We hang yellow fibre raceway above the racks in data centres. Where a run stops, the sawn end stays open: patch cords spill over the edge and dirt gets in. We need an end cap kit that closes it.

1. Volume is 5,000 kits a year. Aim for €6 a kit, with tools written off over three years.
2. It fits our nominal 240 × 120 mm channel, a plastic U cut square on site at any point. The channel is 240 mm wide outside, with bottom corners of 16 mm radius. Four T-slot rails run its full length: one on each wall, centred 77 mm above the floor's underside, and two under the floor, 170 mm apart. Each stands out 12.8 mm, with a 7.5 mm opening, lips 2 mm thick and 13 mm of width inside. No drilling or notching of the channel.
3. Close the full width, to at least 90 mm above the floor's underside.
4. One person on a ladder fits and removes it without tools and without moving cords. Nothing may need holding in place while the cap goes on.
5. Cords may push outward with 50 N on the middle. The cap must stay on and unbroken.
6. Nothing may stand more than 20 mm beyond the rails' outer faces, because hangers and other trays run close by.
7. The kit weighs no more than 200 g without packing.
8. Use is indoors, 0 to 50 °C. Plastics meet UL 94 V-0 and are yellow like the raceway. No sealing rating is needed.
9. The maker is a plastics moulder with a small fastener shop. Its toolroom builds no moulds with moving cores, and there is no paint shop.

---

**What a sawn end offers to hold on to**

The channel can be cut anywhere, so its end has no hole, notch or step. The only things I can count on are the walls, the floor and the four rails, which have the same section all the way along. The cap has to resist 50 N along the channel, which is the one direction in which the rails give nothing to hook on to.

A plug inside the channel is the simplest cap, but its flange would have to go in among the cords, and they may not be moved. Snap hooks need an edge to catch, and drilling is ruled out. Pegs pressed into the rails would depend on the scatter of an extrusion. So I clamp on to the rails, with a screw whose head is trapped in the slot and a nut turned by hand.

The screws point outward from the channel, while the cap moves along it. Closed holes could never pass over them. The cap therefore gets four forks that lie on the rails, each with a slot open toward the channel. All four slots face the same way, so one push takes the cap past all four shanks. To remove it, one slackens the nuts a turn or two and pulls the cap straight off by its top edge. The sets stay in the rails, and each nut can be nipped down on the bare rail meanwhile.

Are two clamps enough? I take 0.3 N·m as a weak hand. With a nut factor of 0.33, that gives 0.3 / (0.33 × 0.006) = 150 N. I allow half to creep away, which leaves 75 N. With a friction coefficient of 0.3, and counting one rubbing face only, two clamps hold 2 × 75 × 0.3 = 45 N, which is too little. Four hold 90 N. All four rails stand out alike, so one screw and one nut serve everywhere, and the cost aim wants that.

**The plate and its forks**

The cheapest tooling would be PVC sheet, cut out and folded at four tabs. That means 20,000 hot bends a year by hand, with no lip and no stiffened corners. At 5,000 caps a mould pays better. I choose high-impact PVC, coloured in the mass: rigid PVC resists flame by nature and is cheap in a piece this size.

The plate is 244 × 102.8 mm and reaches 100.8 mm above the floor's underside. Four ears, 20 mm wide, stand out 13 mm to reach the rails, which makes the cap 270 mm wide and 115.8 mm high. The forks rise 22.5 mm from the inner face. They are 2.2 mm thick at the root and taper to about 1.8 mm. Each slot is 7.5 mm wide at its closed end and 8.0 mm at the mouth before rounding, so an M6 shank has at least 0.75 mm a side.

The plate is 2.4 mm thick, close to the forks, so that the piece cools evenly. A 4 mm plate would be far stiffer, but it adds 26,000 mm² × 1.6 mm × 1.4 g/cm³ = 58 g and takes the kit to 213 g, over the limit.

A lip 1.4 mm thick and 4 mm high goes round the outside of the channel and covers the joint. Its inner faces are 241.2 mm apart, which leaves 0.6 mm a side. It is left out at the ears, where the rails pass, and above the side ears. The roots of the lip and forks have a radius of only 0.2 mm, because the sawn end seats there.

Each fork has a gusset in line with its slot. It is 1.5 mm thick, about 60% of the plate, to limit sink marks on the outer face. It enters the rail's opening, so it must stay clear of the screw's head. With the shank against the slot's end, 10.5 mm from the plate, the 14 mm head reaches to 3.5 mm. The gusset is about 2.7 mm high there, and the nearest gap is about 0.7 mm, or 0.5 mm once the head has turned and jammed. Toward the fork it sweeps up with a radius of 5 mm.

Everything on the inner face rises along one pull, with 0.5 to 1° of draft. The mould is two plates parted at the inner face, with no moving cores. The sprue sits in the middle of the outer face.

**A screw that waits in its rail**

The head is 12 mm wide, to slide in the 13 mm rail, and 14 mm long. It turns about 10° and then jams, so nobody has to hold it. The space behind the rail's lips is 10.8 mm deep, and a 3.5 mm head could sink into it as soon as the nut is slack. A 6.8 mm stub on top of the head leaves only 0.5 mm of play, so the shanks stand ready for the slots.

I use cold-heading steel, zinc plated. The M6 shank has 20 mm² at the thread, so 300 N puts 15 MPa in it. A plastic screw would creep under that. At 20,000 a year, heading and thread rolling beat turning from thick bar. The neck and the foot of the stub keep the 7 mm size of the wire. The neck runs between the rail's lips with 0.25 mm a side, and its cone ends 1.9 mm below the head, just short of the fork.

**A nut for fingers**

A bought wing nut costs less, but its narrow hub would want a loose washer across the slot. I mould a six-lobed knob in V-0 ABS, 26 mm across. At 0.6 N·m the fingers push with 0.6 / 0.026 = 23 N on each side. Only a 15 mm boss touches the fork, over about 90 mm², so 300 N gives 3.3 MPa.

A moulded thread needs an unscrewing core, which the toolroom doesn't build. I buy a brass insert, M6 × 8 mm, and mould the nut round it. A ledge of 25 mm² and a groove of 13 mm² hold it. A strong hand at 1.5 N·m, with a nut factor of 0.24, makes 1,040 N and 27 MPa there, below the yield of ABS at about 40 at room temperature. At 50 °C the yield is lower and the load lasts, so the margin there isn't shown. Before release the ledge must be worked out with the chosen grade's yield and creep at that heat, and widened if it falls short.

The screw is 16 mm long: 2 for the rail's lip, 2.2 for the fork, 11.5 for the nut and 0.3 to spare. Opened three turns, the nut leaves 7.2 mm for 4.2 mm of lip and fork, with 5.3 mm of screw still in the insert. A 25 mm screw would stand 23 mm beyond the rail and break the limit.

**From bag to ladder**

The factory starts each nut on its screw and bags the four sets with the cap. On site, one set slides into each rail. The cap is pushed on until the plate meets the sawn end, the screws are slid home in their slots, and the nuts are tightened.

**Against the brief**

1. Cost: not costed. One fastener for four places, plain moulds and a bought insert serve it. Before moulds are ordered, parts, labour and packing must be priced, with the tools spread over 15,000 kits, and the total set against €6.
2. Channel: met on the sizes given, with no drilling. The side forks have no play on the rails at their roots, so they must flex over a wide channel. Head, stub and screw length all follow the rail, so I want to measure an offcut before steel is cut.
3. Cover: met, full width and 100.8 mm high.
4. Fitting by hand: met in the layout. The ladder work is to be tried.
5. Push of 50 N: not met on my estimate, still to be tested, and the weakest point. With the push spread over the plate, I estimate that the top edge bows 10 to 12 mm, the floor lip backs off about 3 of its 4 mm and the side gussets peak at 42 to 46 MPa, against a yield of about 45 for high-impact PVC, and less at 50 °C. The same push gathered in the middle bends the plate more. That leaves no margin, even for a brief push. The plate in the model still has no ribs. The plate must get a stiffening rib across its outer face, sized so that the side gussets stay clear of yield with the 50 N gathered in the middle at 50 °C. It costs mass, of which 45 g is left, and no mould should be cut until a cap that has the rib has taken that push. Along the channel, only friction holds the cap.
6. Reach beyond the rails: met, 14 mm when tight and 16.7 mm with a nut opened three turns.
7. Mass: met at 155 g without the rib, to be weighed again with it.
8. Colour: met, both plastics are yellow. Flame: to be confirmed by a V-0 certificate for each, down to the nut's 2 mm wall and the cap's lip, about 1.3 mm at its thinnest. Temperature: to be tested, above all the creep under the nuts at 50 °C. The plate's inner top edge is a parting line and stays square, so flash there must be trimmed where cords may lean.
9. Tooling: met, with no moving cores and no paint.

design.py (build123d, millimetres) builds the pieces and their assembly, and ends with product, the parts list, where each made piece names the folder of its shop programs. Its other words: bodies: what moves as one, the first standing still; joins: how the copies of a body hold; joints: a tree, each at 0 in the pose drawn; stops: copies that meet at the end of a range; order: each copy with the way it comes from, and how far; show: about six seconds of the product at work; stands: false if it is held, hung or bolted down; mounted: what a wall, door or bench holds; beside: lies by the product; part_of: the larger machine; carries: the load of its use; yearly: how many are made in a year; spec: the ratings, loads, sizes and flows of such a product; tools: tool points with their payload.

FILE: design.py
from math import radians, tan

from build123d import *

# End cap. It fits the maker's own 240 x 120 channel, which has four T-slot rails and is sold apart.
WIDTH, HEIGHT, DEPTH = 270, 115.8, 24.9
WALL = 2.4
TOP_R, BOTTOM_R, BLEND_R, EDGE_R = 2, 18, 3, 0.6
EAR_W, EAR_L, EAR_R = 20, 13, 0.8  # all four ears stand out alike, as all four rails do
SIDE_EAR_DOWN = 24.5  # from the top edge to the middle of a side ear
FORK_T, FORK_RISE = 2.2, 0.8  # the side forks stand a little higher than their ears
LOWER_PITCH = 170  # between the floor rails
PRONG_R, MOUTH_R = 2, 0.5
SLOT_W, SLOT_DEPTH, SLOT_R = 7.5, 15, 3.4  # passes an M6 shank
LIP_T, LIP_H, LIP_END_R = 1.4, 4, 1  # goes round the channel's wall
GUSSET_T, GUSSET_L = 1.5, 11
GUSSET_H, GUSSET_R = 3, 5  # low, to clear the head of a screw that is home in its slot, and swept up into the fork
SEAT_R = 0.2  # roots of lip and forks, where the channel's cut end seats
DRAFT, LEAST_DRAFT, ROOT_R = 1, 0.5, 0.6

# The channel, as far as the fasteners are sized to it
CHANNEL_W, RAIL_LIP = 240, 2  # outside its walls, and the thickness of a rail's lips
RAIL_H = (WIDTH - CHANNEL_W) / 2 - FORK_T

# T-screw, ISO metric M6 x 1 - 6g
THREAD, PITCH, TIP_CHAMFER = 6, 1, 0.6
SCREW_L = 16  # ends about flush with a nut that is tight on fork and rail
HEAD_L, HEAD_W, HEAD_T, HEAD_R = 14, 12, 3.5, 4  # slides in a rail 13 wide inside and can't turn in it
NECK_D, NECK_L, NECK_CONE = 7, 1, 30  # runs between the rail's lips, 7.5 apart; its cone leads it in, and ends short of the fork
STUB_TIP_D, STUB_PLAY = 6.5, 0.5
HEADING_R = 0.2

# Twist nut
LOBES, LOBE_CIRCLE, LOBE_R, HOLLOW_R = 6, 28, 3, 25
GRIP_H, NUT_EDGE_R = 10, 0.8
NUT_H, NUT_WALL, BOSS_D = 11.5, 2, 15  # only the boss bears on the fork
BORE_D, BORE_CHAMFER = 7, 0.5  # the ledge round the bore backs the insert, and the chamfer leads the screw in
INSERT_D, INSERT_L, GROOVE_D, GROOVE_W = 9, 8, 8, 2  # brass mould-in insert M6 x 8

# The four fastener sets come loose with the cap and stand behind it, each nut run onto its screw
SETS_APART, ROWS_APART = 32, 32

PLATE_W, PLATE_H = WIDTH - 2 * EAR_L, HEIGHT - EAR_L
SIDE_EAR_UP = HEIGHT - SIDE_EAR_DOWN
SIDE_FORK_UP = SIDE_EAR_UP + FORK_RISE
FORK_L = DEPTH - WALL
STUB_L = RAIL_H - RAIL_LIP - HEAD_T - STUB_PLAY
ON_BASE = (Align.CENTER, Align.MIN)
YELLOW = "#f0bf1c plastic"


def fork():
    """A fork with its gusset: the outer face stands on the X axis, the prongs point along Z."""
    with BuildPart() as tab:
        with BuildSketch(Plane.XZ) as outline:
            Trapezoid(EAR_W, FORK_L, 90 - DRAFT, align=ON_BASE)
            fillet(outline.vertices().group_by(Axis.Y)[-1], PRONG_R)
            with Locations((0, FORK_L - SLOT_DEPTH)):
                Trapezoid(SLOT_W, SLOT_DEPTH, 90 + DRAFT, align=ON_BASE, mode=Mode.SUBTRACT)
            fillet(outline.vertices().group_by(Axis.Y)[1], SLOT_R)
            fillet(outline.vertices().group_by(Axis.Y)[-1].sort_by(Axis.X)[1:3], MOUTH_R)
        extrude(amount=-FORK_T)
        with BuildSketch(Plane.YZ):
            with Locations((FORK_T / 2, 0)):
                Trapezoid(FORK_T, FORK_L, 90 - LEAST_DRAFT, align=ON_BASE)
        extrude(amount=EAR_W, both=True, mode=Mode.INTERSECT)
        with BuildPart():
            knee, slot_end = (FORK_T - SEAT_R, GUSSET_H), FORK_L - SLOT_DEPTH
            with BuildSketch(Plane.YZ) as web:
                Polygon((FORK_T / 2, 0), (FORK_T + GUSSET_L, 0), knee, (knee[0], slot_end), (FORK_T / 2, slot_end), align=None)
                fillet(web.vertices().sort_by_distance(knee)[0], GUSSET_R)
            extrude(amount=GUSSET_T, both=True)
            with BuildSketch(Plane.XZ):
                Trapezoid(GUSSET_T, slot_end, 90 - LEAST_DRAFT, align=ON_BASE)
            extrude(amount=-FORK_T - GUSSET_L, mode=Mode.INTERSECT)
    return tab.part


def roots(cap):
    """The long inside corners on the cap's inner face."""
    return cap.edges().filter_by_position(Axis.Z, -0.01, 0.01).filter_by(lambda edge: edge.length > 2 * WALL and edge.is_interior)


def make_end_cap():
    """The inner face lies on z = 0; lip and forks rise from it."""
    side, tip = PLATE_W / 2, WIDTH / 2
    inner, outer = (LOWER_PITCH - EAR_W) / 2, (LOWER_PITCH + EAR_W) / 2
    low, high = SIDE_EAR_UP - EAR_W / 2, SIDE_EAR_UP + EAR_W / 2
    corners = {(0, EAR_L): 0, (inner, EAR_L): BLEND_R, (inner, 0): EAR_R, (outer, 0): EAR_R, (outer, EAR_L): BLEND_R,
               (side, EAR_L): BOTTOM_R, (side, low): BLEND_R, (tip, low): EAR_R, (tip, high): EAR_R, (side, high): BLEND_R,
               (side, HEIGHT): TOP_R, (0, HEIGHT): 0}  # half of the outline, each corner with its radius
    with BuildPart() as cap:
        # Plate with four ears
        with BuildSketch() as outline:
            Polygon(*corners, align=None)
            for corner, radius in corners.items():
                if radius:
                    fillet(outline.vertices().sort_by_distance(corner)[0], radius)
            mirror(about=Plane.YZ)
        extrude(amount=-WALL, taper=DRAFT)
        fillet(cap.faces().sort_by(Axis.Z)[0].edges(), EDGE_R)
        # Lip in three lengths, open where the rails pass
        with BuildSketch():
            with Locations((0, HEIGHT)):
                RectangleRounded(PLATE_W, 2 * PLATE_H, BOTTOM_R)
            offset(amount=-LIP_T, mode=Mode.SUBTRACT)
            with Locations((0, low - BLEND_R)):
                Rectangle(WIDTH, 2 * HEIGHT, align=ON_BASE, mode=Mode.SUBTRACT)
            with GridLocations(LOWER_PITCH, 0, 2, 1):
                Rectangle(EAR_W + 2 * BLEND_R, HEIGHT, mode=Mode.SUBTRACT)
        extrude(amount=LIP_H, taper=DRAFT)
        fillet(cap.edges().group_by(Axis.Z)[-1].filter_by(lambda edge: edge.length < LIP_T), LIP_END_R)
        # Two lower forks and two side forks
        with GridLocations(LOWER_PITCH, 0, 2, 1):
            add(fork())
        with Locations(*[Pos(s * tip, SIDE_FORK_UP) * Rot(Z=s * 90) for s in (-1, 1)]):
            add(fork())
        # Rounded roots: first the gussets, then lip and forks
        fillet(roots(cap).filter_by(lambda edge: round(edge.length) == GUSSET_L), ROOT_R)
        fillet(roots(cap), SEAT_R)
    return cap.part


def make_t_screw():
    """The underside of the head lies on z = 0."""
    hanging = (Align.CENTER, Align.CENTER, Align.MAX)
    with BuildPart() as screw:
        with BuildSketch():
            RectangleRounded(HEAD_W, HEAD_L, HEAD_R)
        extrude(amount=HEAD_T)
        # Stub and neck keep the size of the wire
        with Locations((0, 0, HEAD_T + STUB_L)):
            Cone(NECK_D / 2, STUB_TIP_D / 2, STUB_L, align=hanging)
        Cylinder(NECK_D / 2, NECK_L, align=hanging)
        with Locations((0, 0, -NECK_L)):
            Cone(0, NECK_D / 2, NECK_D / 2 / tan(radians(NECK_CONE)), align=hanging)
        Cylinder(THREAD / 2, SCREW_L, align=hanging)
        chamfer(screw.edges().sort_by(Axis.Z)[0], TIP_CHAMFER)
        fillet(screw.edges().filter_by(Plane.XY).filter_by_position(Axis.Z, -0.01, HEAD_T + STUB_L + 0.01), HEADING_R)
    return screw.part


def make_twist_nut():
    """The outer face lies on z = 0; the boss points to the fork."""
    with BuildSketch(Plane.XY.offset(GRIP_H)) as grip:
        with BuildLine():
            tips = [place.position for place in PolarLocations(LOBE_CIRCLE / 2, LOBES).local_locations]
            for start, end in zip(tips, tips[1:] + tips[:1]):
                RadiusArc(start, end, HOLLOW_R)
        make_face()
        fillet(grip.vertices(), LOBE_R)
    with BuildPart() as nut:
        extrude(grip.sketch, -GRIP_H, taper=DRAFT)
        fillet(nut.faces().sort_by(Axis.Z)[0].edges(), NUT_EDGE_R)
        with BuildSketch(Plane.XY.offset(GRIP_H)):
            offset(grip.sketch_local, -NUT_WALL)
        extrude(amount=NUT_WALL - GRIP_H, taper=DRAFT, mode=Mode.SUBTRACT)
        with BuildSketch(Plane.XY.offset(NUT_WALL)):
            Circle(BOSS_D / 2)
        extrude(amount=NUT_H - NUT_WALL, taper=DRAFT)
        fillet(nut.faces().filter_by(Plane.XY).sort_by(Axis.Z)[1].edges(), ROOT_R)
        with Locations((0, 0, NUT_H)):
            CounterSinkHole(BORE_D / 2, BORE_D / 2 + BORE_CHAMFER, counter_sink_angle=90)
        add(make_insert(), mode=Mode.SUBTRACT)
    return nut.part


def make_insert(bore=THREAD):
    """Alike at both ends. The groove holds it in the nut; the knurl on both collars keeps it from turning."""
    # The knurl is drawn smooth
    with BuildPart() as insert:
        with BuildSketch(Plane.XZ):
            with Locations((bore / 2, 0)):
                Rectangle((INSERT_D - bore) / 2, INSERT_L, align=Align.MIN)
            with Locations((INSERT_D / 2, INSERT_L / 2)):
                Rectangle(INSERT_D - GROOVE_D, GROOVE_W, mode=Mode.SUBTRACT)
        revolve(axis=Axis.Z)
    return insert.part


# Sets 1 and 2 go to the lower forks, 3 and 4 to the side forks
SETS = (1, 2, 3, 4)
SHANK_BEHIND = DEPTH - SLOT_DEPTH + THREAD / 2 + 0.2  # from the outer face to a screw that is home in its slot
SWING_LEAD = 4  # a lower set's swing runs straight along its slot this far before the end
FRONT_ROW = SHANK_BEHIND + 2 * SWING_LEAD + (LOWER_PITCH - SETS_APART) / 2
SPOTS = [Pos(s * SETS_APART / 2, y) * Rot(Z=turn) for y, turn in ((FRONT_ROW, 90), (FRONT_ROW + ROWS_APART, 0)) for s in (-1, 1)]
TIP_OUT = SCREW_L - FORK_T - RAIL_LIP  # how far a fitted screw stands out of its fork
OFF, TIGHT = -360 * (INSERT_L + PITCH) / PITCH, 360 * (TIP_OUT - NUT_H) / PITCH  # a nut off its screw, and tight on fork and rail
SLACK = TIGHT - 3 * 360  # opened to let the fork in
OUT, UP = WIDTH / 2 + TIP_OUT, SIDE_FORK_UP - SETS_APART / 2  # place the quarter turn from the floor to a side fork

# In use the sets go into the channel's rails, the cap is pushed on over their shanks, and the nuts are tightened.
# The channel isn't drawn, so here the cap stays and each set comes to its fork. The fit joints are only the path
# of the hand: the product has no such pivots or guides, and the lower sets pass under the level they stood on
joints, line_up, push_in = [], {}, {}
for n, s, spot in zip(SETS, (-1, 1, -1, 1), SPOTS):
    if n <= 2:
        at, axis, moves = [s * (SETS_APART / 2 - SWING_LEAD), SHANK_BEHIND + SWING_LEAD, 0], [0, 0, -1], {"slide": TIP_OUT, "turn": s * 90}
    else:
        at, axis, moves = [s * (OUT - UP) / 2, 0, (OUT + UP) / 2], [0, -1, 0], {"turn": s * 90, "slide": spot.position.Y - SHANK_BEHIND}
    first, second = ({f"fit {n}.{way}": end} for way, end in moves.items())
    line_up |= first
    push_in |= second
    joints += [{"name": f"fit {n}", "type": "turn-slide", "on": "cap", "moves": f"screw {n}", "at": at, "axis": axis,
                "range": {way: sorted([0, end]) for way, end in moves.items()}, "after": first, "loose": True},
               {"name": f"tighten {n}", "type": "screw", "on": f"screw {n}", "moves": f"nut {n}", "at": spot.position, "axis": [0, 0, 1],
                "pitch": PITCH, "range": [OFF, TIGHT], "after": first | second, "comes_out": True}]

if __name__ == "__main__":
    screw, nut, insert = make_t_screw(), make_twist_nut(), make_insert()
    assembly = Compound(children=[
        Pos(0, WALL, 0) * Rot(-90, 0, 180) * make_end_cap(),  # End cap-1
        *[spot * Pos(Z=SCREW_L) * screw for spot in SPOTS],  # T-screw
        *[spot * nut for spot in SPOTS],  # Twist nut
        *[spot * insert for spot in SPOTS],  # Insert
    ])

product = {
    "name": "Fibre raceway end cap, 240 mm, with hand fasteners",
    "yearly": 5000,
    "pieces": {
        "End cap": {"folder": "end_cap", "material": "PVC", "finish": YELLOW},  # a high-impact grade
        "T-screw": {"folder": "t_screw", "material": "cold-heading steel C10C", "finish": "zinc steel"},
        "Twist nut": {"folder": "twist_nut", "material": "ABS V0", "finish": YELLOW},
        "Insert": {"bought": f"knurled mould-in insert M{THREAD} x {INSERT_L}, {INSERT_D} outside, grooved", "material": "brass", "finish": "brass",
                   "threads": [{"male": False, "d": THREAD, "pitch": PITCH, "from": [0, 0, 0], "to": [0, 0, INSERT_L]}]},
    },
    "bodies": {"cap": ["End cap-1"],
               **{f"screw {n}": [f"T-screw-{n}"] for n in SETS},
               **{f"nut {n}": [f"Twist nut-{n}", f"Insert-{n}"] for n in SETS}},
    "joins": [[f"Twist nut-{n}", f"Insert-{n}", "overmould"] for n in SETS],
    "joints": joints,
    # The nut stops on the fork; the rail's lips, which the head pulls against, are left as a gap behind it
    "stops": [{"joint": f"tighten {n}", "at": TIGHT, "between": [f"Twist nut-{n}", "End cap-1"]} for n in SETS],
    # As the kit is packed: the nuts are moulded round their inserts and the screws turned in, not pushed
    "order": [{"put": ["End cap-1"]},
              *[{"put": [f"{piece}-{n}" for n in SETS], "from": [0, 0, 1], "travel": SCREW_L} for piece in ("Insert", "Twist nut", "T-screw")]],
    "show": [{"move": line_up, "seconds": 1.5}, {"move": {f"tighten {n}": SLACK for n in SETS}, "seconds": 1},
             {"move": push_in, "seconds": 1.5}, {"move": {f"tighten {n}": TIGHT for n in SETS}, "seconds": 2}],
    "carries": [{"on": ["End cap-1"], "newtons": 50, "way": [0, -1, 0]}],  # cords pushing from inside
    # The channel holds the cap by its four forks only, not all over
    "stands": False, "mounted": ["End cap-1"], "part_of": "fibre raceway",
    "beside": [f"{piece}-{n}" for piece in ("T-screw", "Twist nut", "Insert") for n in SETS],
    "spec": {"size": [WIDTH, None, HEIGHT], "grams": 155,  # size of the cap; mass of the cap with its fasteners
             "mates": [],  # the channel's profile is the maker's own
             "loads": [{"joint": f"tighten {n}", "newton_metres": 0.6} for n in SETS],
             # All four nuts are slackened a turn or two, not just one, and stay on their screws in the rails
             "swap": {"pull": [0, -1, 0], "grip": "End cap-1", "release": "tighten 1", "tools": False, "undo": [f"Twist nut-{n}" for n in SETS]}},
}
